**Kick-off: patrol robot for fire-pump rooms**

Our service department looks after unmanned fire-pump rooms, where somebody still walks round each day to read gauges and valve positions. We want a mobile robot base with a light six-axis arm that carries a dome camera. We build and maintain the robots ourselves, 60 a year.

**Getting about**
- The base passes a 600 mm gap and turns on the spot within a 650 mm circle.
- It patrols at 0.8 m/s, crosses 5 mm door sills from standstill, and stays parked on a 1:12 ramp.
- From patrol speed on a level floor, an emergency stop takes at most 400 mm.
- Two people lift it: 55 kg at most.

**Seeing**
- The lens reaches 900 mm above the floor. It also reaches 500 mm ahead of the base at a height of 350 mm, without the robot tipping.
- Payload is 1.5 kg at an ISO 9409-1-31.5-4-M5 flange, camera included.
- The camera is our standard network dome: 111 mm across, 60 mm high, flat back, three M3 threads on a 72 mm circle.

**Power**
- 24 V system, two hours of patrol per charge, full again within 12 hours.
- It docks itself, rear first, on our existing chargers. Their two sprung contacts sit 94 and 135 mm above the floor and give 29 V at 4 A.

**People and surroundings**
- The arm must not drop when power fails. Anyone caught by it must be able to get free with the drives dead.
- Air up to 40 °C. Floors may be wet, but nobody hoses the robot down.
- A technician exchanges any failed arm drive on site with hand tools, using a unit already tested on the bench.

We are a small robot-building workshop. Two fitters do all the assembly, and 60 sets a year don't justify steel moulds.

## Design

The brief pulls two ways. The robot has to be narrow and light enough to lift, yet hold a camera half a metre beyond its own front edge. So I start with the footprint and what stands on the floor, then the arm.

**A small footprint under a long arm**

A plain 500 mm square sweeps a 707 mm circle, which is too much. I bow the sides slightly and round the corners generously. Over its side badges the base is then 514 mm wide, and over the battery isolator's handle it sweeps 556 mm.

Two driven wheels on one axle turn on the spot. With the arm level ahead, arm and payload have about 4 kg·m about that axle, which puts the centre of mass of a 50 kg robot with a balanced base 80 mm in front of it. Wheels with rear castors alone would fall on their nose, so I need castors at both ends.

Six rigid supports are no good either, because a dip under one tyre takes its grip away. Springs would load the tyres, but the deck would pitch whenever the arm reached out. I put each drive wheel on a rocker with a rear castor behind it. The pivot is 68 mm behind the axle and the trailing castor touches down 189 mm behind it, so the tyre takes (189 − 68)/189 = 64% of the pivot's load on any floor. Two swivel castors, bolted straight to the floor plate, stand in front. With the arm drawn in, I estimate 213 N on the tyres, 171 N on the front castors and 93 N on the rear ones.

The sill tests this. A 75 mm castor climbs 5 mm from rest with a push of 0.576 times its load, 98 N in all. The hub motors give 2 × 5/0.0825 = 121 N at rated torque. Pushing also unloads the tyres, by 98 × 36/189 = 19 N with the pivot 36 mm above the floor. At axle height it would be 43 N, so the pivot lies low. The tyres then need a friction of 98/194 = 0.5.

**Plates and posts**

The floor plate is 9.53 mm steel. Its roughly 10 kg lies about 105 mm above the floor, where it steadies the robot, and it is thick enough to take the threads of the front castors and the bay's fittings. Eight steel posts carry an aluminium middle plate. Eight 22 mm spacers carry the 12.7 mm deck frame and the deck, and the gap between lets a laser scanner look out under the deck. The spacers cast a few narrow shadows to the sides, which I accept.

**An arm that folds over its own deck**

With the column in the middle of the deck, a 305 mm upper arm laid back would carry its 88 mm elbow to 349 mm behind centre, well outside the base. I set the column 150 mm forward. The elbow's barrel then ends 199 mm behind centre, and the reach gains the same 150 mm. The upper tube runs 104 mm to one side and lies in a rest when folded.

Links of 305 and 310 mm put the lens at 340 + 305 + 310 + 107 = 1,062 mm above the floor. Level ahead, it is 150 + 722 − 250 = 622 mm beyond the front.

The shoulder pitch decides the large joints. Upper arm 3.3 kg at 0.15 m, elbow piece 1.0 at 0.34, forearm 0.9 at 0.58, wrist 0.8 at 0.64 and payload 1.5 at 0.70 make 2.9 kg·m, or 29 N·m. A size 17 strain wave gear is rated at 24 N·m, so it fails. Size 20 is rated at 40, and a 0.5 N·m frameless motor through 100:1, with 0.7 for losses, gives 35 continuously. The board's current allows a 50 N·m peak. The elbow needs about 11 N·m and the column turns about a vertical axis, so both take the same joint.

The forearm roll carries the wrist 88 mm off its axis: 2.3 kg × 0.088 m is 2 N·m, and about 2.5 with the wrist bent square. The wrist pitch needs about 1.4 N·m. Size 11 gears rated at 5 N·m serve all three small joints. Crossed roller bearings take the tilting loads. At 50 N·m the 47.6 × 2 mm upper tube sees 19 MPa at its turned end, before the stress rise at the screw holes.

Spring brakes sit on the motor shafts. 0.62 N·m through 100:1 holds 62 N·m at the large joints, and 0.06 N·m holds 6 N·m at the wrist.

**Joints that are swapped whole**

Each joint is a cartridge with bearing, gear, motor, brake, encoders and drive board. It is run in on the bench, then slid into a T-shaped housing and held by a ring of M3 screws. The T housings are A356 castings with 3.5 mm walls, because a T cut from solid is mostly chips. Their mouths and seats are bored. The cartridge rings are turned, so each seat is centred on the next.

The plates are laser-cut and tapped. The wheel carriers, their forks and the arm's foot are milled. Shell and skirt are formed from 3 mm ABS over simple moulds, which asks for draft and round edges. Caps, hoods and the camera's bowl are printed in PA12 and need no tooling. Hub motors, castors, gear sets, motors, bearings, brakes, battery, sensors and computers are bought.

**Cables and power**

Two cables arch from clips on the deck to the column with 0.4 m of free length each, which takes ±160° of turn. Short loops cross the shoulder, elbow and wrist. Their windows pass the plugs, so a loop is changed without soldering. In the forearm roll the bus winds as a flat spiral of three turns. It can work between 2.3 and 3.9, and the joint asks 2.56 to 3.44.

The 24 V, 18 Ah battery hangs in a tray under a hatch in the floor plate, and the base's plugs face that hatch. Both stop buttons act on two channels. Each channel drops a contactor that cuts both drive rails, and then every brake closes. A guarded button in the left side opens the brakes of the three large joints straight from the battery.

**Building it**

Posts, rockers, castors, skirt and boxes go on the floor plate. Middle plate, power board, shell and buttons are wired as one cover on the bench and lowered on. Spacers, frame and deck follow, then the arm from foot to wrist, the camera and the caps. The base is plugged together through the hatch, and the battery closes it.

**Against the brief**

One change that I ask for below, under getting free, is still missing from the model that follows, and it holds up the release.

- Gap and turning circle: met, 514 mm and 556 mm.
- Mass: met on an estimate of 49 kg; weigh the first one.
- Patrol speed: met, 1.0 m/s at 116 rpm.
- Sills: met by the sum on a dry floor with the arm drawn in. A wet one may not give a friction of 0.5, so test it; if the tyres slip, they need a softer, grooved tread.
- Ramp: met by the sum with the arm drawn in, on a dry floor. It asks 40 N, a friction of 40/213 = 0.19 and more nose down, and the wheel brakes hold 2 × 3.2/0.0825 = 78 N; try a wet ramp along with the sills, with the same remedy. With the arm out it isn't safe yet: nose down, and with the centre of mass 0.32 m up as below, 25 − 40 × 0.32 = 12 N·m leave the tyres less than 12/0.15 = 80 N, as the rear castors take a share, so they need a friction well above 0.5. The arm controller must therefore keep the arm in on a slope, which the computer's inertial sensor can report.
- Stopping: 78 N on 49 kg is 1.6 m/s², so 0.2 m, plus 0.08 m if the brakes take 0.1 s. Met by the sum with the arm drawn in, on a dry floor. Tyres that slide on a wet one must still brake with 49 × 0.8²/(2 × 0.32) = 49 N, a friction of 49/213 = 0.23 and more as the deck pitches; try this along with the sills, with the same remedy. With the arm out the tyres carry less, and I expect the deck to pitch not far above 1.6 m/s². The tyres stand 150 mm behind the front castors' contact and lose their load as the deck pitches, so they slide before it can tip over. With the centre of mass at 25/(49 × 1.6) = 0.32 m and a friction of 0.5, they would brake with at most 25/(0.15/0.5 + 0.32) = 40 N, which takes 0.39 + 0.08 = 0.47 m. That is too long, so the computer frees the wheels only while elbow and camera are over the deck, and the arm controller lets them out only while the wheels are locked. The robot therefore halts for every look with the arm out.
- Lens: met, 1,062 mm high and 622 mm ahead.
- Tipping: I estimate 25 N·m in hand with the arm level ahead and fully loaded; to be tested.
- Payload, flange and camera: met, 29 of 35 N·m at the worst joint.
- Patrol time: met by the sum. I allow 150 W, so 300 of 460 Wh.
- Recharge: met by the sum. Two hours of patrol take 300/25.6 = 12 Ah. If the electronics draw 2.4 of the 4 A, that is 12/1.6 = 7.5 hours; an empty battery would take about 11, too near the 12 to promise until that draw is measured. The contacts suit the dock's heights; docking by itself is to be tested.
- Power failure: met, the brakes hold every joint: 62 N·m against 29 at the large ones, 6 against 2.5 at the small ones.
- Getting free: missed. The three large joints can be released only while the battery has charge and its isolator is on, or the charger is connected, and somebody can reach the button, low on the left side. The other hand must carry the arm. The wrist has no release. It slips at 6 N·m, about 60 N at 100 mm. For someone caught alone, the release needs a small battery of its own that bypasses the isolator, and a second guarded button at the elbow, where the hand that carries the arm can press it; this may cost another core in the arm's cables. I still have to work out how that battery is charged and watched, how its current passes the boards of J1 and J2, and where the button sits: the elbow's cap leaves 4 mm over the drive board, and the button in the side is 24 mm deep. Whether one hand can press it, carry the loaded arm and keep the loose forearm in check is to be tested.
- 40 °C air: to be tested. The small boards' optical reader may reach 78 °C of its 85.
- Wet floors: arches keep tyre spray out of the bay; to be tested.
- Exchanging a drive: met in layout, to be timed on the first robot. The forearm roll's flange is bonded to the forearm tube, so that unit is exchanged with its tube.
- Workshop: no piece needs a steel mould, as the T housings can be cast in sand. Whether two fitters manage 60 robots a year isn't shown; the hours of each step have to be added up before release.

Two more weak spots are mine. Changing the battery means raising the robot on a stand. And the brake switch on the large boards may pass only 0.34 A at worst, where the coil takes 0.29, so I will measure it.

design.py (build123d, millimetres) builds the pieces and their assembly, and ends with product, the parts list, where each made piece names the folder of its shop programs. Its other words: bodies: what moves as one, the first standing still; joins: how the copies of a body hold; joints: a tree, each at 0 in the pose drawn; stops: copies that meet at the end of a range; couples: gears, screws, belts and cables; rolls: how it runs on the floor; cables: drawn only; order: each copy with the way it comes from, and how far; show: about six seconds of the product at work; along: threaded on before the wire is fixed; yearly: how many are made in a year; spec: the ratings, loads, sizes and flows of such a product; drives: what moves each axis; tools: tool points with their payload. Part 1 of 4:

FILE: design.py
"""Inspection robot: a differential-drive base, a six-axis arm and a dome camera. +y is forward."""

import math
from collections import defaultdict, namedtuple
from functools import cache

from build123d import *


# ---------------------------------------------------------------- plan of the base
HALF = 240  # deck rim, centre to side; every other outline is an offset of this one
CORNER_AT, CORNER_R = 93, 135
SHELL_OUT, SHELL_IN, SHELL_WINDOW = 5, -5, -40  # offsets at the shoulder, at the top and at the opening
SHELL_SHOULDER_Z, SHELL_HEM_Z, SHELL_ARCH_Z = 156, 60, 76
SHELL_T = 3
SHELL_DRAFT = 3
SKIRT_OUT, SKIRT_WINDOW, SKIRT_Z, SKIRT_T = -10, -29, 38, 3
SKIRT_ARCH_X, SKIRT_ARCH_W, SKIRT_ARCH_Z, SKIRT_ARCH_FROM = 97, 108, 72, 200  # the front castors swivel through two arches in the skirt
RIM_W, RIM_T = 19, 6
FLOOR_OUT, MIDDLE_OUT = -16, -14
FRAME_W, RIB_W = 27, 32

# ---------------------------------------------------------------- bought castors
# Wheel and tread; height; plate, its thickness, bolt pattern and bolt; axle behind the swivel; hub, axle, fork sheet, swivel bearing and its height.
Castor = namedtuple("Castor", "d w h plate plate_t bolts bolt trail hub axle t race race_h at")
FRONT_CASTOR = Castor(75, 25, 100, (60, 60), 2.5, (48, 48), 6, 24, 28, 8, 2.5, 44, 9, at=(88, 174))  # as far forward as the shell lets it swivel
REAR_CASTOR = Castor(50, 20, 70, (60, 60), 2, (48, 48), 6, 23, 25, 6, 2, 40, 8, at=(82, -166))

# ---------------------------------------------------------------- heights of the base
FLOOR_Z, FLOOR_T, POST_L, MIDDLE_T, SPACER_L = FRONT_CASTOR.h, 9.53, 67, 4.76, 22
FRAME_T, DECK_T = 12.7, 6.35
FLOOR_TOP = FLOOR_Z + FLOOR_T
MIDDLE_Z = FLOOR_TOP + POST_L
MIDDLE_TOP = MIDDLE_Z + MIDDLE_T
FRAME_Z = MIDDLE_TOP + SPACER_L
FRAME_TOP = FRAME_Z + FRAME_T
DECK_TOP = FRAME_TOP + DECK_T
POST_NEAR, POST_FAR = 96, 175
POST_D, POST_PILOT_L = 15.875, 1.5
SPACER_D, SPACER_PILOT = 15, 10

# ---------------------------------------------------------------- running gear
# Each drive wheel shares a rocker with a rear castor, so it follows the floor without a spring; the two tyres carry 45% of the weight.
# The pivot lies low, so that pulling hardly unloads the wheel, and far enough back for the arm to reach over the rear.
# With the arm level ahead and its payload, 25 N m are left before the base tips; the wheels stay locked while the arm is out.
WHEEL_D, WHEEL_W, TRACK, AXLE_D, AXLE_FLAT = 165, 45, 392, 16, 6.5
HUB_BRAKE_D, HUB_BRAKE_L = 71, 19
PIVOT_Y, PIVOT_Z, PIVOT_BOSS = -68, 36, 14
PIVOT_D, PIVOT_L, PIVOT_M, PIVOT_THREAD, PIVOT_HEAD = 12, 50, 10, 16, (18, 8)  # shoulder screw, ISO 7379
BUSH_D, BUSH_L, BUSH_FLANGE, BUSH_FLANGE_T = 14, 12, 20, 1
CARRIER_X, CARRIER_T, CARRIER_END, AXLE_BOSS, LUG_H = 136, 34, -126, 12, 18  # LUG_H: from the axle down to its set screws' face
FORK_W, FORK_CROWN, FORK_CHEEK, FORK_PLAY = 32, 14, 13, 0.2  # FORK_CHEEK: the inner one; the outer is as thick as the pivot's thread is long
FORK_BOLTS, FORK_DOWELS = (44, 20), 16
ARM_T, ARM_BOLTS, ARM_BOLTS_Y, BUMP_L = 9.53, (18, 20), -107, 12  # the plate that carries a rear castor, and the stop on it
ARCH_X, ARCH_HALF, ARCH_END, ARCH_FOOT, ARCH_BOLTS, ARCH_T, ARCH_R = 169, 86.8, 216, 18, 60, 1.21, 1.5  # wheel arch, to the middle of its sheet
MOTOR_LEAD_AT, MOTOR_LEAD_D = (106, 58), 20

# ---------------------------------------------------------------- faces of the shell
BUTTON_Z, BUTTON_X = 168, 44
SLOT_W, SLOT_H, SLOT_ZS = 78, 6.5, (94, 135)
EYE_W, EYE_H, EYE_X, EYE_Z = 12, 6.5, 11, 115
BADGE_D, BADGE_FACE_D, BADGE_H, BADGE_Z, BADGE_T = 72, 61, 8, 117, 2
BADGE_SCREWS = 44
DEPTH_W, DEPTH_H, DEPTH_Z = 84, 20, 135  # window of the depth camera
ISOLATOR_D, ISOLATOR_Y, ISOLATOR_Z = 30, 125, 136  # battery isolator in the left side
RELEASE_Y = -110  # the button that opens the arm's brakes, level with the isolator
FUSE_D, FUSE_L, FUSE_FROM, FUSE_PITCH = 12, 40, 149, 11  # fuse holders, level with the isolator; degrees round the front left corner
ANTENNA, ANTENNA_Z, ANTENNA_TURNS = (80, 20, 0.3), 136, (45, 225)  # inside two opposite corners, clear of the metal plates

# ---------------------------------------------------------------- under the covers
# The battery hangs in a tray under a hatch in the floor plate. Every plug of the base faces that hatch; the fuses are changed from outside.
BATTERY, BATTERY_Y, HATCH = (180, 180, 66), -22, 156
PAD_T, PAD_W = 2, 10  # foam round the hatch, as squeezed by the battery
GUARD_T, GUARD_FOOT, GUARD_BOLTS, BEND_R = 1.9, 17, 100, 2.5
POWER_BOARD, POWER_LIFT, BOARD_T = (150, 100), 10, 1.6
POWER_PLUGS, PLUG_H = dict(  # where the board's upright plugs stand
    battery=(-62, 25), wheels=(48, 34), arm=(48, 14), socket=(-67, -6), dock=(-67, -18), power=(-55, -37), computer=(-40, -37), safety=(-13, -37),
    lamps=(12, -38), router=(23, -38), scanner=(34, -38), feed=(45, -38), controller=(-28, -37), contactors=(-19, 25), wheel_dump=(64, 33), arm_dump=(64, 14),
    release=(-30, 45), brakes=(48, 24), status=(-52, -27)), 12
FUSES = {"Wheel": (15, (-47, 36.3), 0), "Arm": (7.5, (-47, 13.7), 0), "Logic": (5, (-32, 3), -90), "Charge": (5, (-42, 3), -90)}  # amperes; first hole of each holder's lead, and the way to the second
FUSE_HOLE, FUSE_HOLE_PITCH = 2.85, 8.8  # for two cores of 2.5 mm2, soldered in
PEG_D, PEG_PITCH, PEG_Y = 3, 16, -3.2  # pegs of the contactors' socket, Molex Mega-Fit
Unit = namedtuple("Unit", "size at ears turn")  # a bought box, its place, the spacing of the holes in its ears, and how far its sockets are turned from +y
WHEEL_DRIVER = Unit((136, 84, 31), (0, -144), (150, 56), 0)
COMPUTER = Unit((112, 90, 42), (0, 106), (126, 60), 180)
SAFETY_RELAY = Unit((70, 62, 22.5), (-116, -2), (84, 0), -90)
ROUTER = Unit((64, 62, 30), (116, -2), (78, 0), 90)
SMA_D, SMA_L, SMA_X, SMA_Z = 6.35, 8, 26, 22  # its two antenna sockets
CONTACTORS = [Unit((52, 57, 47), (side * 122, -132), (62, 0), 0) for side in (-1, 1)]
RESISTORS = [Unit((50, 29, 16), (side * 128, 142), (60, 0), 180) for side in (-1, 1)]
ARM_CONTROLLER = Unit((96, 58, 26), (-12, 34), (108, 36), 180)
EAR_T = 2
SCANNER_D, SCANNER_Y, SCANNER_Z, SCANNER_HOLES = 56, 183, 162, 30
BRACKET_T, BRACKET_Y, BRACKET_W, BRACKET_FOOT_W, BRACKET_FOOT, BRACKET_DEPTH = 3.04, 208, 60, 96, 34, 52
CONTACT, CONTACT_Y, CONTACT_SCREWS, CONTACT_LEAD_X = (84, 12, 3.04), -240.5, 60, -14
CARRIER_FOOT_Y, CARRIER_FOOT_X = -198, 34

# ---------------------------------------------------------------- on the deck
STOP_AT, STOP_SIZE, STOP_BASE_H, STOP_LID_H = (-168, -82), 68, 30, 31
STOP_HOLES = 48
HOOD_AT, HOOD_SIZE, HOOD_R, HOOD_WALL_H, HOOD_H = (-12, 24), (160, 104), 26, 38, 52
HOOD_FACET, HOOD_T = 18, 2.5
HOOD_NICHES, HOOD_LUG, HOOD_FOOT_T = [(-48, 48), (48, 48)], (-86, -20), 3  # where it is screwed down, from its middle
ENTRY_X, ENTRY_Y, ENTRY_H, ENTRY_PITCH = 6, 6, 11, 9  # cable entries in its rear and its left wall
REAR_ENTRY, SIDE_ENTRY = (3, 4, 5.5, 5), (5.5, 5.5)  # their holes
REST_Y, REST_T, REST_H, REST_OUT, REST_BAR = -17, 34, 104, 77, 7  # REST_OUT: from the saddle to the outer leg
REST_SCREWS, REST_NUT_Z = [(60, -8), (41, 8)], 4.5  # nuts sunk in its sill
REST_CLEAR, REST_SLOPE = 195, 15  # its front is hollowed to a cone about J1, which at the top has this radius
ADAPTER_AT, ADAPTER = (28, -68), (58, 40, 24)
PLUG_AT, PLUG = (14, -108), (44, 14, 12)
DECK_HOLES = [(100, -122), (88, 71)]
CLIP_X, CLIP_W, CLIP_T, CLIP_BEND, CLIP_HX, CLIP_END = -112, 10, 1.2, 1, 11, 16  # P-clips of the arm's two cables: place, band, and from cable to screw and end
WELL_AT, WELL_D, DUCT_AT, DUCT_D = (-42, -10), 26, (-110, -14), 26  # cable ways in deck and middle plate

# ---------------------------------------------------------------- arm
J1_Y, J2_Z, UPPER_ARM, FOREARM = 150, 340, 305, 310
UPPER_LEAN, FORE_LEAN, TOOL_LEAN = -24, 25, 6  # from upright, forward
TUBE_X, WRIST_X = 104, 88
J1_FACE, J2_FACE, J3_FACE, J4_FACE, J5_FACE, J6_FACE = 260, 59, 49, 55, 46, 54  # where each cartridge seats
FOOT, FOOT_R, FOOT_T, FOOT_BOLTS = 144, 32, 8, 100
FOOT_DOWELS, FOOT_DOWEL_DEPTH = 116, 4.4
BIG_D, WRIST_D, WALL = 88, 74, 3.5
BIG_L, COLUMN_L, ELBOW_L, WRIST_L, OUTER_WRIST_L = 90, 129, 82, 78, 73
UPPER_TUBE, UPPER_WALL, FORE_TUBE, FORE_WALL = 47.625, 2, 31.75, 1.5
UPPER_SEAT, FORE_SEAT, FORE_LAP = 47, 31.3, 29.2  # drawn tube strays by 0.3, so its bonded ends are turned: outside, and the forearm's bore at J4
RING_N, RING_START, RING_AT, SEAT_L = 8, 22.5, 4.5, 9  # rings of radial M3: count, first angle, distance from the mouth; depth of their seat
GAP = 0.5  # between links
PLAY, BOND = 0.04, 0.1  # off the diameter of a spigot, and of a bonded one
PRESS, BEARING_PRESS = 0.02, 0.01  # interference of a bush or seal, and of the front ball bearing's outer ring (N7; its shaft, k5, has half)
NIP = 0.1  # a crossed roller ring stands so far proud of its seat, so that its screws clamp it
LEAD = 0.4  # lead-in chamfer
DOWEL_SLIP, DOWEL_SLOT = 6.02, (7, 6.04)  # rocker forks and foot slip over two ISO 2338 6 m6 dowels; the second hole is drawn out into a slot along their line
TOOL_PCD, TOOL_RECESS, TOOL_PIN = 31.5, 20, 5  # ISO 9409-1-31.5-4-M5
CAMERA_D, CAMERA_FOOT_D, CAMERA_BASE_H, CAMERA_BAND_H, BUBBLE_D, CAMERA_H = 111, 97, 28, 17, 64, 85
CAMERA_PCD, CAMERA_PLATE_T, BOWL_BORE, BOWL_T, BRIM_T = 72, 3, 61, 2.5, 2.5
COVER_H, SPIGOT_L = 18, 28  # domed cover on the forearm's root, and the bonded lap in its tube
PORT, PORT_R, PLINTH_H, PORT_H = (26, 20), 8, 5, 5.5  # where a cable leaves a cap: the outline, and the heights below and above the cable's axis
PORT_WINDOW, PORT_WINDOW_X, PORT_SCREWS = (9, 16), -3.5, (6.5, 6.6)  # the window passes the cable's plug
SLEEVE_D, SLEEVE_L, SLEEVE_AT = 7.5, 9, 2.5
LOOP_D, WRIST_LOOP_D = 5.5, 4.5
CORE_D, CABLE_BEND = 1.3, 3.5  # inside the arm the cores lie side by side, as a flat cable; radius of hidden bends, in diameters
ONE_PORT, COLUMN_PORTS = ((0, 0, 0),), ((-95, 20, -2), (-140, -16, 15), (-125, -12, -14))  # direction and place of each hood

PITCH = {2: 0.4, 2.5: 0.45, 3: 0.5, 4: 0.7, 5: 0.8, 6: 1, 8: 1.25, 10: 1.5, 12: 1.5}
CLEAR = {2: 2.4, 2.5: 2.9, 3: 3.4, 4: 4.5, 5: 5.5, 6: 6.6}
HEAD = {2: 3.8, 2.5: 4.5, 3: 5.5, 4: 7, 5: 8.5, 6: 10}
NUT = (7, 3.2)  # M4, ISO 4032
KEY = {2: 1.5, 2.5: 2, 3: 2.5, 4: 3, 5: 4, 6: 5}
UP, DOWN = (Align.CENTER, Align.CENTER, Align.MIN), (Align.CENTER, Align.CENTER, Align.MAX)
SHIM_T, WAVE_T = 0.15, 0.6  # friction shim under a flexspline, and the rotor's wave washer as fitted
BRAKE_L, MAGNET = 14, (6, 2, 3)  # both sizes of brake are so thick; the output's ring magnet
PILOT_PLAY = 0.02  # off the pilot that centres a flexspline
FINE = 0.01  # play of each seat between circular spline and wave generator (H6/h5); together they keep the cam within 0.02 of the axis
PILOT_L = 3.5  # the pilot that centres a motor can
ROOF_GAP, ROOF_T, WIPER_T, WIPER_W = 0.3, 0.9, 0.2, 3  # the wall between brake and code disc, and the foil that seals it on the disc's hub


class Joint:
    """Sizes of a joint cartridge. z runs from the face it seats on, away from the output."""

    def __init__(j, **sizes):
        j.__dict__.update(sizes)
        j.face = -j.retainer_t - GAP - j.flange_t  # output face
        j.race0, j.race1 = -1, j.race_w - 1  # crossed roller bearing
        j.hub = j.race1 - j.spigot_l - NIP  # end of the output's hub, short of the clamp disc's spigot
        j.cup = j.race1 + j.clamp_t
        j.pilot = j.cup + 2
        j.ring0 = j.cup + j.gear_l - j.ring_w - j.hub_h  # circular spline
        j.ring1 = j.ring0 + j.ring_w
        j.hub1 = j.ring1 + j.hub_h
        j.boss_t = round(0.084 * j.pitch_d, 1)
        j.plate = j.ring1 + j.plate_t  # back of the motor flange
        j.coil0 = j.plate + 1.5
        j.coil1 = j.coil0 + j.coil_l
        j.stack0 = j.coil0 + (j.coil_l - j.stack_l) / 2
        j.stack1 = j.stack0 + j.stack_l
        j.boss = min(j.rotor_bore - 1, j.ball[1] + 8)  # holds the front rotor bearing
        j.front = j.hub1 + 1.8  # front and rear rotor bearings
        j.rear = j.coil1 + 1
        j.back = j.rear + j.ball[2] + WAVE_T + 0.8  # back of the motor can
        j.roof = j.back + BRAKE_L + ROOF_GAP  # underside of the brake cover's roof
        j.code_hub = j.tail_d + 3.2
        j.magnet = j.roof + ROOF_T + 0.9  # face of the output's magnet and of the motor's code disc
        j.board = j.magnet + 2


# Joints 1 to 3
LARGE = Joint(
    name="Large", case_d=73, waist_d=58, retainer_d=87, retainer_t=6, retainer_pcd=64, retainer_screw=(3, 8, 8), mount_pcd=79.5,
    flange_d=70, flange_t=SEAT_L, neck_d=38, seal=(48, 4), race_d=30, race_od=55, race_w=10, race_pitch=42.1, roller=3.8, clamp_t=2.5,
    spigot_l=2.5, dowel=(3, 10, 4), ring_d=70, ring_w=7.5, ring_pcd=62, ring_screw=(3, 16, 12), gear_l=33.5, pitch_d=50.8, boss_d=32, boss_bore=16, boss_pcd=24,
    boss_screw=(3, 20, 8), washer_t=1.9, hub_h=4.7, hub_d=20.9, shaft_d=9, clip=(7, 14, 0.9), plate_t=5.5,
    motor_d=60, stack_l=10, coil_l=19, gap_d=43, air=0.6, rotor_bore=33, rim=1.8, slots=18, poles=20, ball=(10, 19, 5), ball_ring=12.9,
    can_d=63.6, can_foot=3, can_pcd=68.4, can_screw=(2.5, 8, 4), shaft_bore=5, tail_d=8, rod_d=4, brake_d=48, brake_bore=15, brake_pcd=42,
    brake_screw=(2.5, 16, 3), code_d=25, board_d=64, board_t=1.6, board_pcd=55, board_screw=(2.5, 25, 3), lead_r=26.2, lead_d=5,
    plugs=dict(bus_in=(-21, 0, 90), bus_out=(19, 0, 90), motor=(0, -16.3, 0), brake=(-13, -18, 0), controller=(12, 17, 0), release_in=(-19.5, 12.5, 90), release_out=(19, 12.5, 90)))
# Joints 4 to 6
SMALL = Joint(
    name="Small", case_d=48, waist_d=None, retainer_d=52, retainer_t=5, retainer_pcd=42, retainer_screw=(2, 6, 8), mount_pcd=None,
    flange_d=40, flange_t=6.5, neck_d=24, seal=(32, 4), race_d=20, race_od=36, race_w=8, race_pitch=27.7, roller=3, clamp_t=2,
    spigot_l=1.5, dowel=(2, 6, 3), ring_d=40, ring_w=5, ring_pcd=35, ring_screw=(2.5, 12, 6), gear_l=25.8, pitch_d=27.94, boss_d=17.5, boss_bore=7, boss_pcd=12.5,
    boss_screw=(2, 12, 6), washer_t=1.21, hub_h=3.6, hub_d=12.5, shaft_d=5, clip=(4, 9, 0.7), plate_t=4.5,
    motor_d=40, stack_l=8, coil_l=15.2, gap_d=25.5, air=0.4, rotor_bore=17, rim=1.5, slots=12, poles=14, ball=(6, 12, 4), ball_ring=7.8,
    can_d=48, can_foot=None, can_pcd=44, can_screw=(2, 30, 4), shaft_bore=2.6, tail_d=5, rod_d=2, brake_d=26, brake_bore=9, brake_pcd=22,
    brake_screw=(2, 16, 3), code_d=17.5, board_d=42, board_t=1.2, board_pcd=35.4, board_screw=(2, 25, 3), lead_r=17, lead_d=3.5,
    plugs=dict(bus_in=(-14, 1.5, -90), bus_out=(14, 1.5, 90), motor=(1, -14.7, 0), brake=(-9.3, -13, 0)))
# plugs: x and y of each socket on top of the board, and how far its mouth is turned from -y
# Molex Pico-Lock: 2 mm pitch for the bus and 1.5 mm for the motor, so that neither lead mates with the other's socket
PLUG_MOUTHS = dict(bus_in=6, bus_out=6, motor=5.2)  # from a socket's middle to where the cores leave its plug
NOTCH_D = 8  # notches in a large board, for the motor's leads and for the cable to the upper tube
CHANNEL_D, CHANNEL_R = 7, 29.5  # the leads' way up the outside of a large brake cover
FLAT = 0.5  # depth of the flats on a rotor shaft
LEAD_ANGLE = 270  # where the motor's and the brake's leads come up to the board
SMALL_RING_AT, RING_SINK = 4, 7.3  # radial screws that hold a small cartridge; countersink of all radial screws

# A cast T: barrel along z, stub along x. front, rear and mouth: finished bores; turn: how far round the cap's cable leaves.
Tee = namedtuple("Tee", "d length front rear stub_d stub_z stub_l mouth turn")
BIG_BORE, WRIST_BORE = LARGE.case_d + 0.2, 60
SLEEVE_X = J3_FACE - LARGE.retainer_t - GAP
WRIST_FACE = J5_FACE + GAP
COLUMN = Tee(BIG_D, COLUMN_L, BIG_BORE, BIG_BORE, 84, J2_Z - J1_FACE, J2_FACE - LARGE.retainer_t - GAP, LARGE.flange_d, 0)
SHOULDER = Tee(BIG_D, BIG_L, BIG_BORE, BIG_BORE, 82, TUBE_X - J2_FACE, 54, 70, 30)
ELBOW = Tee(BIG_D, BIG_L, BIG_BORE, BIG_BORE, 68, TUBE_X - J3_FACE, 58, 57, 270)
FORE_ROOT = Tee(BIG_D, ELBOW_L, LARGE.flange_d, BIG_BORE, 66, SLEEVE_X, J4_FACE, SMALL.case_d, 270)
WRIST_INNER = Tee(WRIST_D, WRIST_L, SMALL.case_d, WRIST_BORE, 58, J5_FACE, 54, 46, 90)
WRIST_OUTER = Tee(WRIST_D, OUTER_WRIST_L, SMALL.flange_d, WRIST_BORE, 56, WRIST_X - WRIST_FACE, J6_FACE, SMALL.case_d, 135)
CROTCH_R = 2.5  # blend between barrel and stub
STOCK = 1.5  # left on cast faces that are machined
LAND = 10  # length of the thick ring at a casting's mouth
WEB0, WEB1 = -SMALL.face - GAP - 1.5, -SMALL.face - GAP + 5  # web of the outer wrist, which J5's flange carries
Cap = namedtuple("Cap", "d h bore pcd spigot")
BIG_CAP, WRIST_CAP = Cap(BIG_D, 10, BIG_BORE, LARGE.mount_pcd, 5), Cap(WRIST_D, 7, WRIST_BORE, 66, 5)
CAP_T, CAP_SCREW, O_CORD = 2.2, (2.5, 8, 3), 1.5
Socket = namedtuple("Socket", "tee tube seat brim collar_d collar_h")
SHOULDER_SOCKET = Socket(SHOULDER, UPPER_TUBE, UPPER_SEAT, 3, 62, 10)
ELBOW_SOCKET = Socket(ELBOW, UPPER_TUBE, UPPER_SEAT, 3, 54, 6)
WRIST_SOCKET = Socket(WRIST_INNER, FORE_TUBE, FORE_SEAT, 5, 38, 8)
SOCKET_STOP = 8.5  # how deep a tube's end lies in its stub
UPPER_TUBE_L = UPPER_ARM - SHOULDER.stub_l - ELBOW.stub_l + 2 * SOCKET_STOP
FORE_BORE, FORE_COLLAR_D, FORE_COVER_PCD = 16, 45, 40
FORE_LEAD_D, FORE_LEAD_R = 7, 27.2  # the bus passes J4 in this channel, which is open to the bore
SPIRAL_Z, FORE_WINDOW = -9.3, (6, 12)  # plane of its spiral, and the slot that passes its plug into the forearm
FORE_COLLAR = 15  # from J4's seat to the forearm tube
FORE_PIN = (3, 8)  # a flush dowel in the front of the forearm clocks the tube and locks its lap
FORE_TUBE_L = FOREARM - J4_FACE - FORE_COLLAR - WRIST_INNER.stub_l + SOCKET_STOP


# ================================================================ helpers
def sin(angle):
    return math.sin(math.radians(angle))


def cos(angle):
    return math.cos(math.radians(angle))


def section(*points):
    """Half section of a round piece from (diameter, z) corners; a third number chamfers that corner."""
    corners = [Vector(p[0] / 2, 0, p[1]) for p in points]
    outline = []
    for k, (point, here) in enumerate(zip(points, corners)):
        beside = (corners[k - 1], corners[(k + 1) % len(corners)]) if len(point) > 2 else ()
        outline += [here + (other - here).normalized() * point[2] for other in beside] or [here]
    return Face(Wire.make_polygon(outline))


def ring(outer, inner, z0, z1, edge=0):
    """Half section of a plain ring."""
    broken = (edge,) if edge else ()
    return section((inner, z0), (outer, z0, *broken), (outer, z1, *broken), (inner, z1))


# A set of like holes. Each spot's z points out of the piece. head: counterbore (diameter, depth); sink: countersink's diameter.
Holes = namedtuple("Holes", "spots d depth kind blind head sink", defaults=("drill", False, None, None))


def spots(points, z, way=1):
    return [Plane((x, y, z), (1, 0, 0), (0, 0, way)) for x, y in points]


def circle(pcd, n, z, way=1, start=0):
    return spots([(pcd / 2 * cos(start + 360 * k / n), pcd / 2 * sin(start + 360 * k / n)) for k in range(n)], z, way)


def radial(d, z, on=Plane.XY):
    """A ring of spots round the z axis of a plane."""
    ways = [on.x_dir * cos(a) + on.y_dir * sin(a) for a in (RING_START + 360 * k / RING_N for k in range(RING_N))]
    return [Plane(on.origin + on.z_dir * z + way * (d / 2), on.z_dir, way) for way in ways]


def corners(dx, dy, at=(0, 0)):
    return sorted({(at[0] + sx * dx / 2, at[1] + sy * dy / 2) for sx in (-1, 1) for sy in (-1, 1)})


def on(frame, local):
    """A plane that is given in a frame, in that frame's surroundings."""
    return Plane(frame.location * local.location)


def for_screws(where, m, depth, head=None):
    """Clearance holes, counterbored if the head's depth is given."""
    return Holes(where, CLEAR[m], depth, head=(HEAD[m] + 0.5, head) if head else None)


def drill(*sets):
    """Cuts sets of holes into the part being built."""
    for h in sets:
        with Locations(*[spot.location for spot in h.spots]):
            if h.sink:
                add(Solid.revolve(section((0, 0.5), (h.sink + 1, 0.5), (h.d, (h.d - h.sink) / 2), (h.d, -h.depth), (0, -h.depth)), 360, Axis.Z), mode=Mode.SUBTRACT)
            else:
                Cylinder(h.d / 2, h.depth, align=DOWN, mode=Mode.SUBTRACT)
            if h.blind:
                core, deep = (h.d - PITCH[h.d], h.depth + 2 * PITCH[h.d]) if h.kind == "tap" else (h.d - 0.2, h.depth + 1) if h.kind == "ream" else (h.d, h.depth)
                add(Solid.revolve(section((0, 0), (core, 0), (core, -deep), (0, -deep - 0.3 * core)), 360, Axis.Z), mode=Mode.SUBTRACT)
            if h.head:
                Cylinder(h.head[0] / 2, h.head[1], align=DOWN, mode=Mode.SUBTRACT)


def d_flat(d, z0, z1, mode=Mode.SUBTRACT):
    """The segment that a flat takes off a shaft, on its +x side."""
    with Locations((d / 2 - FLAT, 0, z0)):
        Box(FLAT + 0.2, d, z1 - z0, align=(Align.MIN, Align.CENTER, Align.MIN), mode=mode)


# ================================================================ standard parts
@cache
def make_screw(standard, m, length):
    """The origin lies where the head bears; on countersunk and set screws, in the top face."""
    tip = [(m, -length, 0.12 * m), (0, -length)]
    top, key = {"ISO4762": (m, KEY.get(m)), "ISO7380": (0.55 * m, 0.65 * m), "ISO10642": (0, 0.65 * m), "ISO4026": (0, m / 2), "TAPPING": (0.65 * m, m / 2)}[standard]
    with BuildPart() as screw:
        if standard == "ISO4762":
            revolve(section((0, top), (HEAD[m], top, m / 10), (HEAD[m], 0), (m, 0), *tip), Axis.Z)
        elif standard == "ISO10642":
            revolve(section((0, 0), (2.24 * m, 0), (m, -0.62 * m), *tip), Axis.Z)
        elif standard == "ISO4026":
            revolve(section((0, 0), (m, 0), *tip), Axis.Z)
        else:
            revolve(section((0, top), (0.85 * m, top), (1.55 * m, 0.6 * top), (1.9 * m, 0.15 * top), (1.9 * m, 0), (m, 0), *tip), Axis.Z)
        with BuildSketch(Plane.XY.offset(top)):
            RegularPolygon(key / 2, 6, major_radius=False)
        extrude(amount=-0.5 * m if standard != "ISO7380" else -0.35 * m, mode=Mode.SUBTRACT)
    return screw.part


@cache
def make_ring(outer, inner, length, edge=0):
    """Dowels, bearing rings, spacers and magnets."""
    with BuildPart() as part:
        revolve(ring(outer, inner, 0, length, edge), Axis.Z)
    return part.part


def make_nut(m, across, h):
    with BuildPart() as nut:
        with BuildSketch():
            RegularPolygon(across / 2, 6, major_radius=False)
        extrude(amount=h)
        revolve(ring(1.16 * across, m, 0, h, 0.08 * across), Axis.Z, mode=Mode.INTERSECT)
    return nut.part


@cache
def make_standoff(m, across, length, stud):
    with BuildPart() as standoff:
        with BuildSketch():
            RegularPolygon(across / 2, 6, major_radius=False)
        extrude(amount=length)
        revolve(section((0, 0), (m, 0), (m, -stud, 0.12 * m), (0, -stud)), Axis.Z)
        drill(Holes(spots([(0, 0)], length), m, min(2.5 * m, length - 2)))
    return standoff.part


def make_lead_bush(d, bore, length):
    """Lines a cable's hole; its collar lies below z = 0."""
    with BuildPart() as bush:
        revolve(section((bore, -0.4), (d + 0.8, -0.4), (d + 0.8, 0), (d - PLAY, 0), (d - PLAY, length, 0.2), (bore, length)), Axis.Z)
    return bush.part


def make_slit_bush(d, length):
    """Lines a channel; the cable is laid in through the slit on its +x side."""
    with BuildPart() as bush:
        revolve(ring(d - PLAY, d - 0.8, 0, length), Axis.Z)
        Box(d, d / 2, length, align=(Align.MIN, Align.CENTER, Align.MIN), mode=Mode.SUBTRACT)
    return bush.part


def make_o_ring(bore):
    with BuildPart() as seal:
        Torus((bore + O_CORD) / 2, O_CORD / 2)
    return seal.part


# ================================================================ joint cartridge: bought parts
def make_race_outer(j):
    p, h, c = j.race_pitch + 0.5, 0.7 * j.roller, (j.race0 + j.race1) / 2
    with BuildPart() as race:
        revolve(section((p, j.race0), (j.race_od, j.race0, 0.5), (j.race_od, j.race1, 0.5), (p, j.race1), (p, c + h), (p + 2 * h, c), (p, c - h)), Axis.Z)
    return race.part


def make_race_inner(j):
    p, h, c = j.race_pitch - 0.5, 0.7 * j.roller, (j.race0 + j.race1) / 2
    with BuildPart() as race:  # the ridge is the row of crossed rollers
        revolve(section((j.race_d, j.race0, 0.5), (p, j.race0), (p, c - h), (p + 0.9, c - h), (p + 0.9 + 2 * h, c), (p + 0.9, c + h), (p, c + h), (p, j.race1), (j.race_d, j.race1, 0.5)), Axis.Z)
    return race.part


def make_ball_ring(j, outer):
    """One ring of a rotor bearing; the outer one carries the balls and seals."""
    (bore, d, w), p = j.ball, j.ball_ring + 0.1 * outer
    track = [(p, w / 2 + 0.9), (p - 0.9, w / 2 + 0.4), (p - 0.9, w / 2 - 0.4), (p, w / 2 - 0.9)]
    with BuildPart() as part:
        if outer:
            revolve(section((d, 0), (d, w), (d - 2.6, w), (d - 2.6, w - 0.3), (p, w - 0.3), *track, (p, 0.3), (d - 2.6, 0.3), (d - 2.6, 0)), Axis.Z)
        else:
            revolve(section((bore, 0), (bore, w), (p, w), *track, (p, 0)), Axis.Z)
    return part.part


def make_lip_seal(j):
    d, w = j.seal
    z = -j.retainer_t
    with BuildPart() as seal:
        revolve(section((d + PRESS, z), (d + PRESS, z + w), (d - 2, z + w), (d - 2, z + 1), (j.neck_d + 3, z + 1), (j.neck_d + 2, z + w - 0.5), (j.neck_d, z + w - 1), (j.neck_d + 1.5, z)), Axis.Z)
    return seal.part


def make_circular_spline(j):
    with BuildPart() as spline:
        revolve(ring(j.ring_d, 1.002 * j.pitch_d, j.ring0, j.ring1, 0.4), Axis.Z)
        drill(for_screws(circle(j.ring_pcd, j.ring_screw[2], j.ring1), j.ring_screw[0], j.ring_w))
    return spline.part


def make_flexspline(j):
    d, t = 0.993 * j.pitch_d, 0.012 * j.pitch_d
    with BuildPart() as cup:
        revolve(section((j.boss_bore, j.cup), (j.boss_d, j.cup), (j.boss_d, j.cup + t / 2), (d - t, j.cup + t / 2, 3.5 * t), (d - t, j.ring0 - t), (d, j.ring0), (d, j.ring1),
                        (d - 3 * t, j.ring1), (d - 3 * t, j.cup + 1.5 * t, 3 * t), (j.boss_d, j.cup + 1.5 * t), (j.boss_d, j.cup + j.boss_t), (j.boss_bore, j.cup + j.boss_t)), Axis.Z)
        drill(for_screws(circle(j.boss_pcd, j.boss_screw[2], j.cup + j.boss_t), j.boss_screw[0], j.boss_t))
    return cup.part


def make_friction_shim(j):
    """Diamond-coated: it trebles the torque that the flexspline's screws hold."""
    with BuildPart() as shim:
        revolve(ring(j.boss_d, j.boss_bore + 0.2, j.cup - SHIM_T, j.cup), Axis.Z)
        drill(for_screws(circle(j.boss_pcd, j.boss_screw[2], j.cup), j.boss_screw[0], SHIM_T))
    return shim.part


def d_bore(d, z0, z1):
    """Cuts the bore that a flatted shaft drives."""
    with BuildSketch(Plane.XY.offset(z0), mode=Mode.PRIVATE) as bore:
        Circle(d / 2)
        with Locations((d / 2 - FLAT + PLAY, 0)):
            Rectangle(2, d, align=(Align.MIN, Align.CENTER), mode=Mode.SUBTRACT)
    extrude(bore.sketch, z1 - z0, mode=Mode.SUBTRACT)


def make_wave_generator(j):
    d, balls, w = 0.95 * j.pitch_d, 0.82 * j.pitch_d, 0.056 * j.pitch_d
    with BuildPart() as cam:
        revolve(section((0, j.ring0), (d, j.ring0), (d, j.ring1 - 0.3), (balls + w, j.ring1 - 0.3), (balls + w, j.ring1 - 2), (balls - w, j.ring1 - 2),
                        (balls - w, j.ring1 - 0.3), (j.hub_d, j.ring1 - 0.3), (j.hub_d, j.hub1), (0, j.hub1)), Axis.Z)
        d_bore(j.shaft_d, j.ring0, j.hub1)
    return cam.part


def make_clip(j):
    groove, d, t = j.clip
    with BuildPart() as clip:
        revolve(ring(d, groove, 0, t), Axis.Z)
        Box(d, 0.85 * groove, t, align=(Align.MIN, Align.CENTER, Align.MIN), mode=Mode.SUBTRACT)
    return clip.part


def make_stator(j):
    with BuildPart() as stack:
        revolve(ring(j.motor_d, j.gap_d, j.stack0, j.stack1), Axis.Z)
        with Locations((0, 0, j.stack0)), PolarLocations(j.gap_d / 2, j.slots):
            Box(2.4, 1.2, j.stack_l, align=UP, mode=Mode.SUBTRACT)  # slot mouths
    return stack.part


def make_winding(j):
    """One end of the coils; it stands on z = 0."""
    outer, inner, h = j.motor_d - 2 * j.rim, j.gap_d + 2.6, j.stack0 - j.coil0
    with BuildPart() as coils:
        revolve(section((inner, 0), (outer, 0), (outer, h, 0.3 * h), (inner, h, 0.3 * h)), Axis.Z)
        with Locations((0, 0, h / 4)), PolarLocations((outer + inner) / 4, j.slots):
            Box(outer - inner, 0.8, h, align=UP, mode=Mode.SUBTRACT)
    return coils.part


def make_rotor(j):
    with BuildPart() as rotor:
        revolve(ring(j.gap_d - 2 * j.air, j.rotor_bore, j.stack0 - 2, j.stack1 + 2), Axis.Z)
        with Locations((0, 0, j.stack0 - 2)), PolarLocations(j.gap_d / 2 - j.air, j.poles):
            Box(3, 0.5, j.stack_l + 4, align=UP, mode=Mode.SUBTRACT)  # between the magnets
    return rotor.part


def brake_holes(j):
    return for_screws(circle(j.brake_pcd, j.brake_screw[2], j.back + BRAKE_L), j.brake_screw[0], BRAKE_L, j.brake_screw[0] + 0.2)


def make_brake(j):
    """Back plate, sleeves, armature and coil."""
    bore, top, room = j.brake_bore, j.back + BRAKE_L, j.brake_pcd - 5
    with BuildPart() as brake:
        revolve(section((bore, j.back), (j.brake_d, j.back), (j.brake_d, top, 0.4), (bore, top), (bore, j.back + 2.7), (room, j.back + 2.7), (room, j.back + 1), (bore, j.back + 1)), Axis.Z)
        drill(brake_holes(j))
    return brake.part


def make_brake_disc(j):
    hub, d = j.tail_d + 3, j.brake_pcd - 6.5
    with BuildPart() as disc:
        revolve(section((0, j.back + 0.3), (hub, j.back + 0.3), (hub, j.back + 1.1), (d, j.back + 1.1), (d, j.back + 2.6), (hub, j.back + 2.6), (hub, j.back + 3.6), (0, j.back + 3.6)), Axis.Z)
        d_bore(j.tail_d, j.back, j.back + 5)
    return disc.part


def make_code_disc(j):
    """Motor encoder: a reflective track on an aluminium hub, round the output's magnet, whose field it doesn't feel."""
    z, tip, hub, room = j.magnet, shaft_end(j), j.code_hub, MAGNET[0] + 0.8
    with BuildPart() as disc:
        revolve(section((j.tail_d, j.back + 3.7), (hub, j.back + 3.7, LEAD), (hub, z - 0.5), (j.code_d, z - 0.5), (j.code_d, z), (room, z), (room, tip), (j.tail_d, tip)), Axis.Z)
    return disc.part


def make_wiper(j):
    """Stuck under the brake cover's roof; its edge runs on the code disc's hub."""
    return make_ring(j.code_hub + 2 * WIPER_W, j.code_hub, WIPER_T)


def shaft_start(j):
    return j.ring0 - j.clip[2] - 1.6


def shaft_end(j):
    return j.back + 7.5


# ================================================================ joint cartridge: made pieces
def dowel_spots(j, z, way=1):
    """Between the flexspline's screws."""
    return circle(j.boss_pcd, j.dowel[2], z, way, 180 / j.boss_screw[2])


def dowel_depth(j):
    return round(j.dowel[1] - (j.cup - SHIM_T - j.hub) + 0.5, 1)


def hub_holes(j):
    return dict(cup=Holes(circle(j.boss_pcd, j.boss_screw[2], j.hub), j.boss_screw[0], j.boss_screw[1] / 2, "tap", True),
                dowels=Holes(dowel_spots(j, j.hub), j.dowel[0], dowel_depth(j), "ream", True),
                rod=Holes(spots([(0, 0)], j.pilot), j.rod_d + BOND, 2 * j.rod_d + 0.5, blind=True))


def hub_corners(j):
    """The inner race's seat and the flexspline's pilot, which are turned in one set-up."""
    pilot = j.boss_bore - PILOT_PLAY
    return (j.neck_d, j.race0, LEAD), (j.race_d, j.race0), (j.race_d, j.hub, LEAD), (pilot, j.hub), (pilot, j.pilot, LEAD), (0, j.pilot)


def flange_holes(j):
    if j is LARGE:
        return dict(hub_holes(j), link=Holes(radial(j.flange_d, j.face + j.flange_t - RING_AT), 3, 10, "tap", True))
    return dict(hub_holes(j), link=Holes(circle(TOOL_PCD, 4, j.face, -1, 45), 5, j.flange_t, "tap"),
                pin=Holes(circle(TOOL_PCD, 1, j.face, -1), TOOL_PIN, j.flange_t, "ream"))


def make_output_flange(j):
    recess, deep = (44, 6) if j is LARGE else (TOOL_RECESS, 4)
    with BuildPart() as flange:
        revolve(section((0, j.face + deep), (recess, j.face + deep), (recess, j.face, LEAD), (j.flange_d - PLAY, j.face, 0.6), (j.flange_d - PLAY, j.face + j.flange_t, 0.3),
                        (j.neck_d, j.face + j.flange_t), *hub_corners(j)), Axis.Z)
        drill(*flange_holes(j).values())
    return flange.part


def forearm_flange_holes():
    return dict(hub_holes(SMALL), cover=Holes(circle(FORE_COVER_PCD, 3, -FORE_COLLAR, -1), 2, 2, "tap"),
                pin=Holes([Plane((0, -FORE_LAP / 2, -FORE_COLLAR - SPIGOT_L / 2), (1, 0, 0), (0, -1, 0))], FORE_PIN[0], (FORE_LAP - FORE_BORE) / 2 + 0.5, "ream"))


def make_forearm_flange():
    """J4's output: hub, drum for the cable's spiral, collar, and the spigot for the tube."""
    j, spigot, end = SMALL, FORE_LAP - BOND, -FORE_COLLAR - SPIGOT_L
    with BuildPart() as flange:
        revolve(section((0, -5), (FORE_BORE, -5), (FORE_BORE, end, LEAD), (spigot, end, 0.8), (spigot, -FORE_COLLAR), (FORE_COLLAR_D, -FORE_COLLAR, 0.3), (FORE_COLLAR_D, -FORE_COLLAR + 2, 0.3), (spigot, -FORE_COLLAR + 2),
                        (spigot, -j.retainer_t - GAP, 0.3), (j.neck_d, -j.retainer_t - GAP), *hub_corners(j)), Axis.Z)
        with BuildSketch(Plane((0, 0, SPIRAL_Z), (0, 0, 1), (-1, 0, 0))):
            RectangleRounded(*FORE_WINDOW, 2.5)
        extrude(amount=spigot / 2, mode=Mode.SUBTRACT)
        drill(*forearm_flange_holes().values())
    return flange.part


def make_forearm_sleeve():
    """Lines the flange's slot once the plug has passed; the flat cable is laid in from one edge."""
    w, h = FORE_WINDOW
    with BuildPart() as sleeve:
        with BuildSketch(Plane((-FORE_BORE / 2 + 1.5, 0, SPIRAL_Z), (0, 0, 1), (-1, 0, 0))):
            RectangleRounded(w - BOND, h - BOND, 2.5)
            with Locations((0.4, 0)):
                Rectangle(w, 2.4, mode=Mode.SUBTRACT)
        extrude(amount=6.5)
    return sleeve.part


def retainer_holes(j):
    m, _, n = j.retainer_screw
    holes = dict(case=for_screws(circle(j.retainer_pcd, n, -j.retainer_t, -1), m, j.retainer_t, j.retainer_t / 2 + 0.2))
    if j.mount_pcd:
        holes["mount"] = for_screws(circle(j.mount_pcd, n, -j.retainer_t, -1, 180 / n), m, j.retainer_t, j.retainer_t / 2 + 0.2)
    return holes


def make_retainer(j):
    """Clamps the outer race, carries the lip seal and seats the cartridge on its housing."""
    (d, w), z = j.seal, -j.retainer_t
    lip = [(d - 2.6, j.race0), (d - 2.6, z + w)] if z + w < j.race0 else []  # without it, the seal seats on the race
    with BuildPart() as retainer:
        revolve(section((d, z, LEAD), (j.retainer_d, z, 0.3), (j.retainer_d, 0, 0.3), (j.race_od + PLAY, 0, 0.3), (j.race_od + PLAY, j.race0), *lip, (d, z + w)), Axis.Z)
        drill(*retainer_holes(j).values())
    return retainer.part


def gear_case_holes(j):
    holes = dict(retainer=Holes(circle(j.retainer_pcd, j.retainer_screw[2], NIP, -1), j.retainer_screw[0], j.retainer_screw[1] - 1.5, "tap", True),
                 spline=Holes(circle(j.ring_pcd, j.ring_screw[2], j.ring0), j.ring_screw[0], j.ring_screw[1] / 2 + 0.5, "tap", True))
    if not j.mount_pcd:
        holes["ring"] = Holes(radial(j.case_d, SMALL_RING_AT), 3, (j.case_d - j.race_od) / 2 + 0.5, "tap")
    return holes


def make_gear_case(j):
    d, room, lip = j.case_d - PLAY, round(j.pitch_d + 1.8, 1), j.ring0 + 2
    land = j.race_pitch + j.roller + 1  # the shoulder bears on the outer race only
    waist = [(d, 11), (j.waist_d, 11), (j.waist_d, j.ring0 - 11.8), (d, j.ring0 - 11.8)] if j.waist_d else []
    shoulder = [(room, j.race1 + 1.8), (land, j.race1 + 1.8), (land, j.race1)] if land < room else [(room, j.race1)]
    with BuildPart() as case:
        revolve(section((j.race_od, NIP, LEAD), (d, NIP, 0.3), *waist, (d, lip, LEAD), (j.ring_d + FINE, lip, LEAD), (j.ring_d + FINE, j.ring0), (room, j.ring0), *shoulder, (j.race_od, j.race1)), Axis.Z)
        drill(*gear_case_holes(j).values())
    return case.part


def clamp_holes(j):
    top, t = j.cup - SHIM_T, j.clamp_t - SHIM_T + j.spigot_l
    return dict(cup=for_screws(circle(j.boss_pcd, j.boss_screw[2], top), j.boss_screw[0], t), dowels=Holes(dowel_spots(j, top), j.dowel[0] + 0.02, t, "ream"))


def make_clamp_disc(j):
    """Clamps the inner race, and passes the flexspline's torque to the dowels in the output's hub."""
    bore, spigot, low, top = j.boss_bore + 0.1, j.race_d - 0.1, j.race1 - j.spigot_l, j.cup - SHIM_T
    with BuildPart() as disc:
        revolve(section((bore, low, 0.3), (spigot, low, 0.3), (spigot, j.race1), (j.neck_d + 1, j.race1, 0.3), (j.neck_d + 1, top, 0.3), (bore, top)), Axis.Z)
        drill(*clamp_holes(j).values())
    return disc.part


def washer_holes(j):
    return dict(cup=for_screws(circle(j.boss_pcd, j.boss_screw[2], j.cup + j.boss_t + j.washer_t), j.boss_screw[0], j.washer_t))


def make_cup_washer(j):
    with BuildPart() as washer:
        revolve(ring(j.boss_d, j.boss_bore, j.cup + j.boss_t, j.cup + j.boss_t + j.washer_t), Axis.Z)
        drill(*washer_holes(j).values())
    return washer.part


def can_start(j):
    return 15 if j is LARGE else 22.5


def motor_flange_holes(j):
    m, _, n = j.ring_screw
    return dict(spline=Holes(circle(j.ring_pcd, n, j.plate + PILOT_L), CLEAR[m], j.plate_t + PILOT_L, head=(HEAD[m] + 1, PILOT_L + m + 0.2)),
                can=Holes(circle(j.can_pcd, j.can_screw[2], j.plate, 1, can_start(j)), j.can_screw[0], j.plate_t + 2, "tap"))


def winding_room(j):
    """Diameters and heights of the recess for the winding's end, inside the motor flange's pilot."""
    return j.motor_d - 2 * j.rim + 1, j.boss, j.coil0 - 1, j.plate + PILOT_L


def make_motor_flange(j):
    """Centres on the circular spline, carries the front rotor bearing, and centres the can in the stator's bore."""
    d, lip, room, hub, (_, bearing, w) = j.case_d - PLAY, j.ring1 - 2, round(j.pitch_d + 1.2, 1), j.hub_d + 1.5, j.ball
    recess, pilot, seat = j.ring_d + FINE, j.motor_d + PLAY - FINE, bearing - BEARING_PRESS
    with BuildPart() as flange:
        revolve(section((recess, j.ring1), (recess, lip, LEAD), (d, lip, LEAD), (d, j.plate, 0.3), (pilot, j.plate), (pilot, j.plate + PILOT_L, 0.3),
                        (j.boss, j.plate + PILOT_L), (j.boss, j.front + w, 0.3), (seat, j.front + w, LEAD), (seat, j.front), (bearing - 2, j.front), (bearing - 2, j.hub1 + 0.5), (hub, j.hub1 + 0.5),
                        (hub, j.ring1 + 0.6), (room, j.ring1 + 0.6), (room, j.ring1)), Axis.Z)
        revolve(ring(*winding_room(j)), Axis.Z, mode=Mode.SUBTRACT)
        drill(*motor_flange_holes(j).values())
    return flange.part

def can_holes(j):
    wall, foot = j.back - j.rear, j.can_foot or j.back - j.plate
    return dict(foot=Holes(circle(j.can_pcd, j.can_screw[2], j.plate, -1, can_start(j)), CLEAR[j.can_screw[0]], foot),
                brake=Holes(circle(j.brake_pcd, j.brake_screw[2], j.back), j.brake_screw[0], wall, "tap"),
                board=Holes(circle(j.board_pcd, j.board_screw[2], j.back, 1, 90), j.board_screw[0], wall, "tap"),
                leads=Holes(circle(2 * j.lead_r, 1, j.back, 1, LEAD_ANGLE), j.lead_d, wall))


def make_motor_can(j):
    """Holds the stator and guides the rear rotor bearing; the brake is screwed to its back."""
    d, room, (_, bearing, w) = j.case_d - PLAY, j.motor_d - 2 * j.rim + 2, j.ball
    seat, floor = bearing + FINE, j.rear + w + WAVE_T  # the outer ring slides, against a wave washer
    outside = [(d, j.plate + j.can_foot, 0.3), (j.can_d, j.plate + j.can_foot), (j.can_d, j.back, 0.5)] if j.can_foot else [(d, j.back, 0.5)]
    with BuildPart() as can:
        revolve(section((j.motor_d + PLAY, j.plate, LEAD), (d, j.plate, 0.3), *outside, (bearing - 2, j.back), (bearing - 2, floor), (seat, floor), (seat, j.rear, LEAD),
                        (room, j.rear), (room, j.stack1), (j.motor_d + PLAY, j.stack1)), Axis.Z)
        drill(*can_holes(j).values())
    return can.part


def shaft_flats(j):
    """(diameter, from, to): for the wave generator, and for the brake's hub."""
    return [(j.shaft_d, shaft_start(j), j.hub1), (j.tail_d, j.back, shaft_end(j))]


def make_rotor_shaft(j):
    (bore, _, w), (groove, _, t) = j.ball, j.clip
    seat, nose, tail, collar, hub = bore + BEARING_PRESS / 2, j.shaft_d - FINE, j.tail_d - PLAY, j.ball_ring - 0.4, j.rotor_bore - PLAY
    start, slot, lip = shaft_start(j), j.ring0 - t - 0.1, j.stack1 + 2
    with BuildPart() as shaft:
        revolve(section((j.shaft_bore, start), (nose, start, 0.3), (nose, slot), (groove, slot), (groove, j.ring0), (nose, j.ring0), (nose, j.hub1), (seat, j.hub1, 0.2), (seat, j.front + w),
                        (collar, j.front + w), (collar, lip - 7), (hub, lip - 7, LEAD), (hub, lip), (hub + 2, lip), (hub + 2, lip + 1), (collar, lip + 1), (collar, j.rear), (seat, j.rear),
                        (seat, j.rear + w + 0.4, 0.3), (tail, j.rear + w + 0.4), (tail, shaft_end(j), 0.3), (j.shaft_bore, shaft_end(j))), Axis.Z)
        for flat in shaft_flats(j):
            d_flat(*flat)
    return shaft.part


def rod_span(j):
    return j.pilot - 2 * j.rod_d, j.magnet


def make_tail_rod(j):
    """Carries the output's angle through the hollow rotor to the board; the magnet is bonded on its tip."""
    (low, top), (_, tip, length) = rod_span(j), MAGNET
    with BuildPart() as rod:
        if j.rod_d > tip:
            revolve(section((0, low), (j.rod_d, low, 0.3), (j.rod_d, top - length), (tip, top - length), (tip, top, 0.2), (0, top)), Axis.Z)
        else:
            revolve(ring(j.rod_d, 0, low, top), Axis.Z)
    return rod.part


def board_holes(j):
    return Holes(circle(j.board_pcd, j.board_screw[2], j.board_t, 1, 90), j.board_screw[0] + 0.2, j.board_t)


def cover_holes():
    j = LARGE
    return for_screws(circle(j.board_pcd, j.board_screw[2], j.board, 1, 90), j.board_screw[0], j.board - j.back)


def lead_ways():
    """Distance from the axis and top of the pocket over the can's lead hole, and of the channel outside the wall."""
    return (LARGE.lead_r, LARGE.roof - 1), (CHANNEL_R, LARGE.board)


def make_large_brake_cover():
    """A cup over the brake; above its roof the board shuts the code disc in, out of the lining's dust.
    It takes the bridge's heat from the board's ground copper to the motor can, with paste on both faces."""
    j = LARGE
    room, bore, top = j.brake_d + 1, j.code_hub + 1.6, j.roof + ROOF_T
    with BuildPart() as cover:
        revolve(section((room, j.back, LEAD), (j.can_d, j.back, 0.3), (j.can_d, j.board, 0.3), (room, j.board), (room, top), (bore, top), (bore, j.roof), (room, j.roof)), Axis.Z)
        for r, end in lead_ways():
            drill(Holes(circle(2 * r, 1, j.back, -1, LEAD_ANGLE), CHANNEL_D, end - j.back))
        drill(cover_holes())
    return cover.part


def make_small_brake_cover():
    """A cup over the brake; above its roof the board shuts the code disc in, out of the lining's dust. The leads leave under the roof."""
    j = SMALL
    outer, boss = j.board_pcd + 4.4, 2.4
    with BuildPart() as cover:
        with BuildSketch(Plane.XY.offset(j.back)):
            Circle(outer / 2)
            Circle(outer / 2 - 1.1, mode=Mode.SUBTRACT)
            with PolarLocations(j.board_pcd / 2, j.board_screw[2], 90):
                Circle(boss)
                Rectangle(boss, 2 * boss, align=(Align.MIN, Align.CENTER))
            Circle(outer / 2, mode=Mode.INTERSECT)
        extrude(amount=j.board - j.back)
        revolve(ring(outer - 1, j.code_hub + 1.6, j.roof, j.roof + ROOF_T), Axis.Z)
        with Locations((0, 0, j.back)), PolarLocations(outer / 2, 1, LEAD_ANGLE):
            Box(6, 10, j.roof - j.back, align=UP, mode=Mode.SUBTRACT)
        drill(Holes(circle(j.board_pcd, j.board_screw[2], j.board, 1, 90), CLEAR[j.board_screw[0]], j.board - j.back))
    return cover.part


def make_drive_board(j):
    with BuildPart() as board:
        with BuildSketch():
            Circle(j.board_d / 2)
            if j is LARGE:
                with Locations((j.board_d / 2, 0)):
                    Circle(NOTCH_D / 2, mode=Mode.SUBTRACT)
                with PolarLocations(j.board_d / 2, 1, LEAD_ANGLE):
                    SlotCenterToCenter(j.board_d - 2 * CHANNEL_R, NOTCH_D, mode=Mode.SUBTRACT)
        extrude(amount=j.board_t)
        drill(board_holes(j))
    return board.part


# ================================================================ arm: housings, caps, sockets and tubes
def stub_plane(t):
    return Plane((0, 0, t.stub_z), (0, 0, 1), (1, 0, 0))


def tee_room(t, past=0.0):
    """Half sections of the cored room in barrel and stub; past: how far they run on beyond the mouths."""
    room, rear = t.d - 2 * WALL, t.rear - 2 * STOCK
    back = [(room, t.length - LAND - (room - rear) / 4), (rear, t.length - LAND + 2), (rear, t.length + past), (0, t.length + past)]
    if t is WRIST_OUTER:
        front = [(0, -past), (room - 5, -past), (room - 5, WEB0 - 3), (room - 11, WEB0), (14, WEB0), (14, WEB1), (room - 6, WEB1), (room, WEB1 + 3)]
    else:
        neck = t.front - (7 if t is FORE_ROOT else 2 * STOCK)
        front = [(0, -past), (neck, -past), (neck, LAND + 1), (room - 4, LAND + 2), (room, LAND + 4)]
    pipe, mouth = t.stub_d - 2 * WALL, t.mouth - (2 * STOCK if t.mouth == SMALL.case_d else 7)
    throat = [(pipe, t.stub_l - LAND - 5), (pipe - 4, t.stub_l - LAND - 2), (mouth, t.stub_l - LAND - 1)] if pipe - mouth > 5 else [(pipe, t.stub_l - LAND - 5), (mouth, t.stub_l - LAND - 1)]
    return section(*front, *back), section((0, 0), (pipe, 0), *throat, (mouth, t.stub_l + past), (0, t.stub_l + past))


def tee_bores(t):
    """Machined bores by mouth: (diameter, from depth, to depth)."""
    front = {FORE_ROOT: (t.front, 0, SEAT_L), WRIST_OUTER: (t.front, WEB0, -SMALL.face - GAP)}.get(t, (t.front, 0, LAND + 4))
    mouth = (t.mouth, 0, t.stub_l - 8 if t.mouth == SMALL.case_d else SEAT_L + 0.5 * (t is not COLUMN))
    return dict(front=front, rear=(t.rear, 0, LAND + 2), stub=mouth)


def sleeve_holes(d, z, bore, on=Plane.XY):
    return Holes(radial(d, z, on), CLEAR[3], (d - bore) / 2 + 0.5, sink=RING_SINK)


def tee_holes(t):
    cap = BIG_CAP if t.d == BIG_D else WRIST_CAP
    ring_at = SMALL_RING_AT if t.mouth == SMALL.case_d else RING_AT
    holes = dict(cap=Holes(circle(cap.pcd, CAP_SCREW[2], t.length, 1, 60 + t.turn), CAP_SCREW[0], 6, "tap", True),
                 stub=sleeve_holes(t.stub_d, t.stub_l - ring_at, t.mouth, stub_plane(t)))
    if t is FORE_ROOT:
        holes["front"] = sleeve_holes(t.d, RING_AT, t.front)
        holes["cable"] = Holes([Plane((t.stub_l, 0, t.stub_z + FORE_LEAD_R), (0, 0, 1), (1, 0, 0))], FORE_LEAD_D, LAND + 7, blind=True)
    elif t is WRIST_INNER:
        holes["front"] = sleeve_holes(t.d, SMALL_RING_AT, t.front)
    elif t is WRIST_OUTER:
        holes["front"] = Holes(circle(TOOL_PCD, 4, WEB1, 1, 45), CLEAR[5], WEB1 - WEB0, sink=11.4)
        holes["pin"] = Holes(circle(TOOL_PCD, 1, WEB0, -1), TOOL_PIN + 0.1, WEB1 - WEB0)
    else:
        holes["front"] = Holes(circle(LARGE.mount_pcd, LARGE.retainer_screw[2], 0, -1, 180 / LARGE.retainer_screw[2] + t.turn), 3, 6.5, "tap", True)
    return holes


def tee_skin(t, stock=0.0):
    """The outside, with stock on its three ends."""
    with BuildPart() as skin:
        with Locations((0, 0, -stock)):
            Cylinder(t.d / 2, t.length + 2 * stock, rotation=(0, 0, 180), align=UP)
        with BuildSketch(stub_plane(t)):
            Circle(t.stub_d / 2)
        extrude(amount=t.stub_l + stock)
        fillet(skin.edges().filter_by(GeomType.BSPLINE), CROTCH_R)
    return skin.part


@cache
def make_tee(t):
    barrel, stub = tee_room(t)
    with BuildPart() as tee:
        add(tee_skin(t))
        revolve(barrel, Axis.Z, mode=Mode.SUBTRACT)
        revolve(stub_plane(t) * stub, Axis((0, 0, t.stub_z), (1, 0, 0)), mode=Mode.SUBTRACT)
        mouths = dict(front=Plane.XY, rear=Plane((0, 0, t.length), (1, 0, 0), (0, 0, -1)), stub=Plane((t.stub_l, 0, t.stub_z), (0, 0, 1), (-1, 0, 0)))
        for name, (d, z0, z1) in tee_bores(t).items():
            mouth = mouths[name]
            revolve(mouth * section((0, z0), (d + 2 * LEAD, z0), (d, z0 + LEAD), (d, z1), (0, z1)), Axis(mouth.origin, mouth.z_dir), mode=Mode.SUBTRACT)
        drill(*tee_holes(t).values())
    return tee.part


def cap_holes(c):
    m, length, n = CAP_SCREW
    return for_screws(circle(c.pcd, n, c.h, 1, 60), m, c.h, c.h - 3)


def port(c, turn, x, y):
    """The face where a cap's plinth and its hood meet, through the cable's axis; x points along the cable, outward."""
    return Plane((x, y, c.h + PLINTH_H), (cos(turn), sin(turn), 0), (0, 0, 1))


def port_screws(z):
    return spots(corners(0, 2 * PORT_SCREWS[1], (PORT_SCREWS[0], 0)), z)


def port_room(low, high):
    """The window for the plug and the cores, and the seat of the sleeve between two lips."""
    lip, end = LOOP_D + 0.6, SLEEVE_AT + SLEEVE_L
    with BuildPart(mode=Mode.PRIVATE) as room:
        with BuildSketch(Plane.XY.offset(low)), Locations((PORT_WINDOW_X, 0)):
            RectangleRounded(*PORT_WINDOW, 2.5)
        extrude(amount=high - low)
        revolve(Plane.YZ * section((0, 0), (lip, 0), (lip, SLEEVE_AT), (SLEEVE_D, SLEEVE_AT), (SLEEVE_D, end), (lip, end), (lip, PORT[0]), (0, PORT[0])), Axis.X)
    return room.part


def groove_d(c):
    return round(c.bore - 2 * 0.8 * O_CORD, 1)
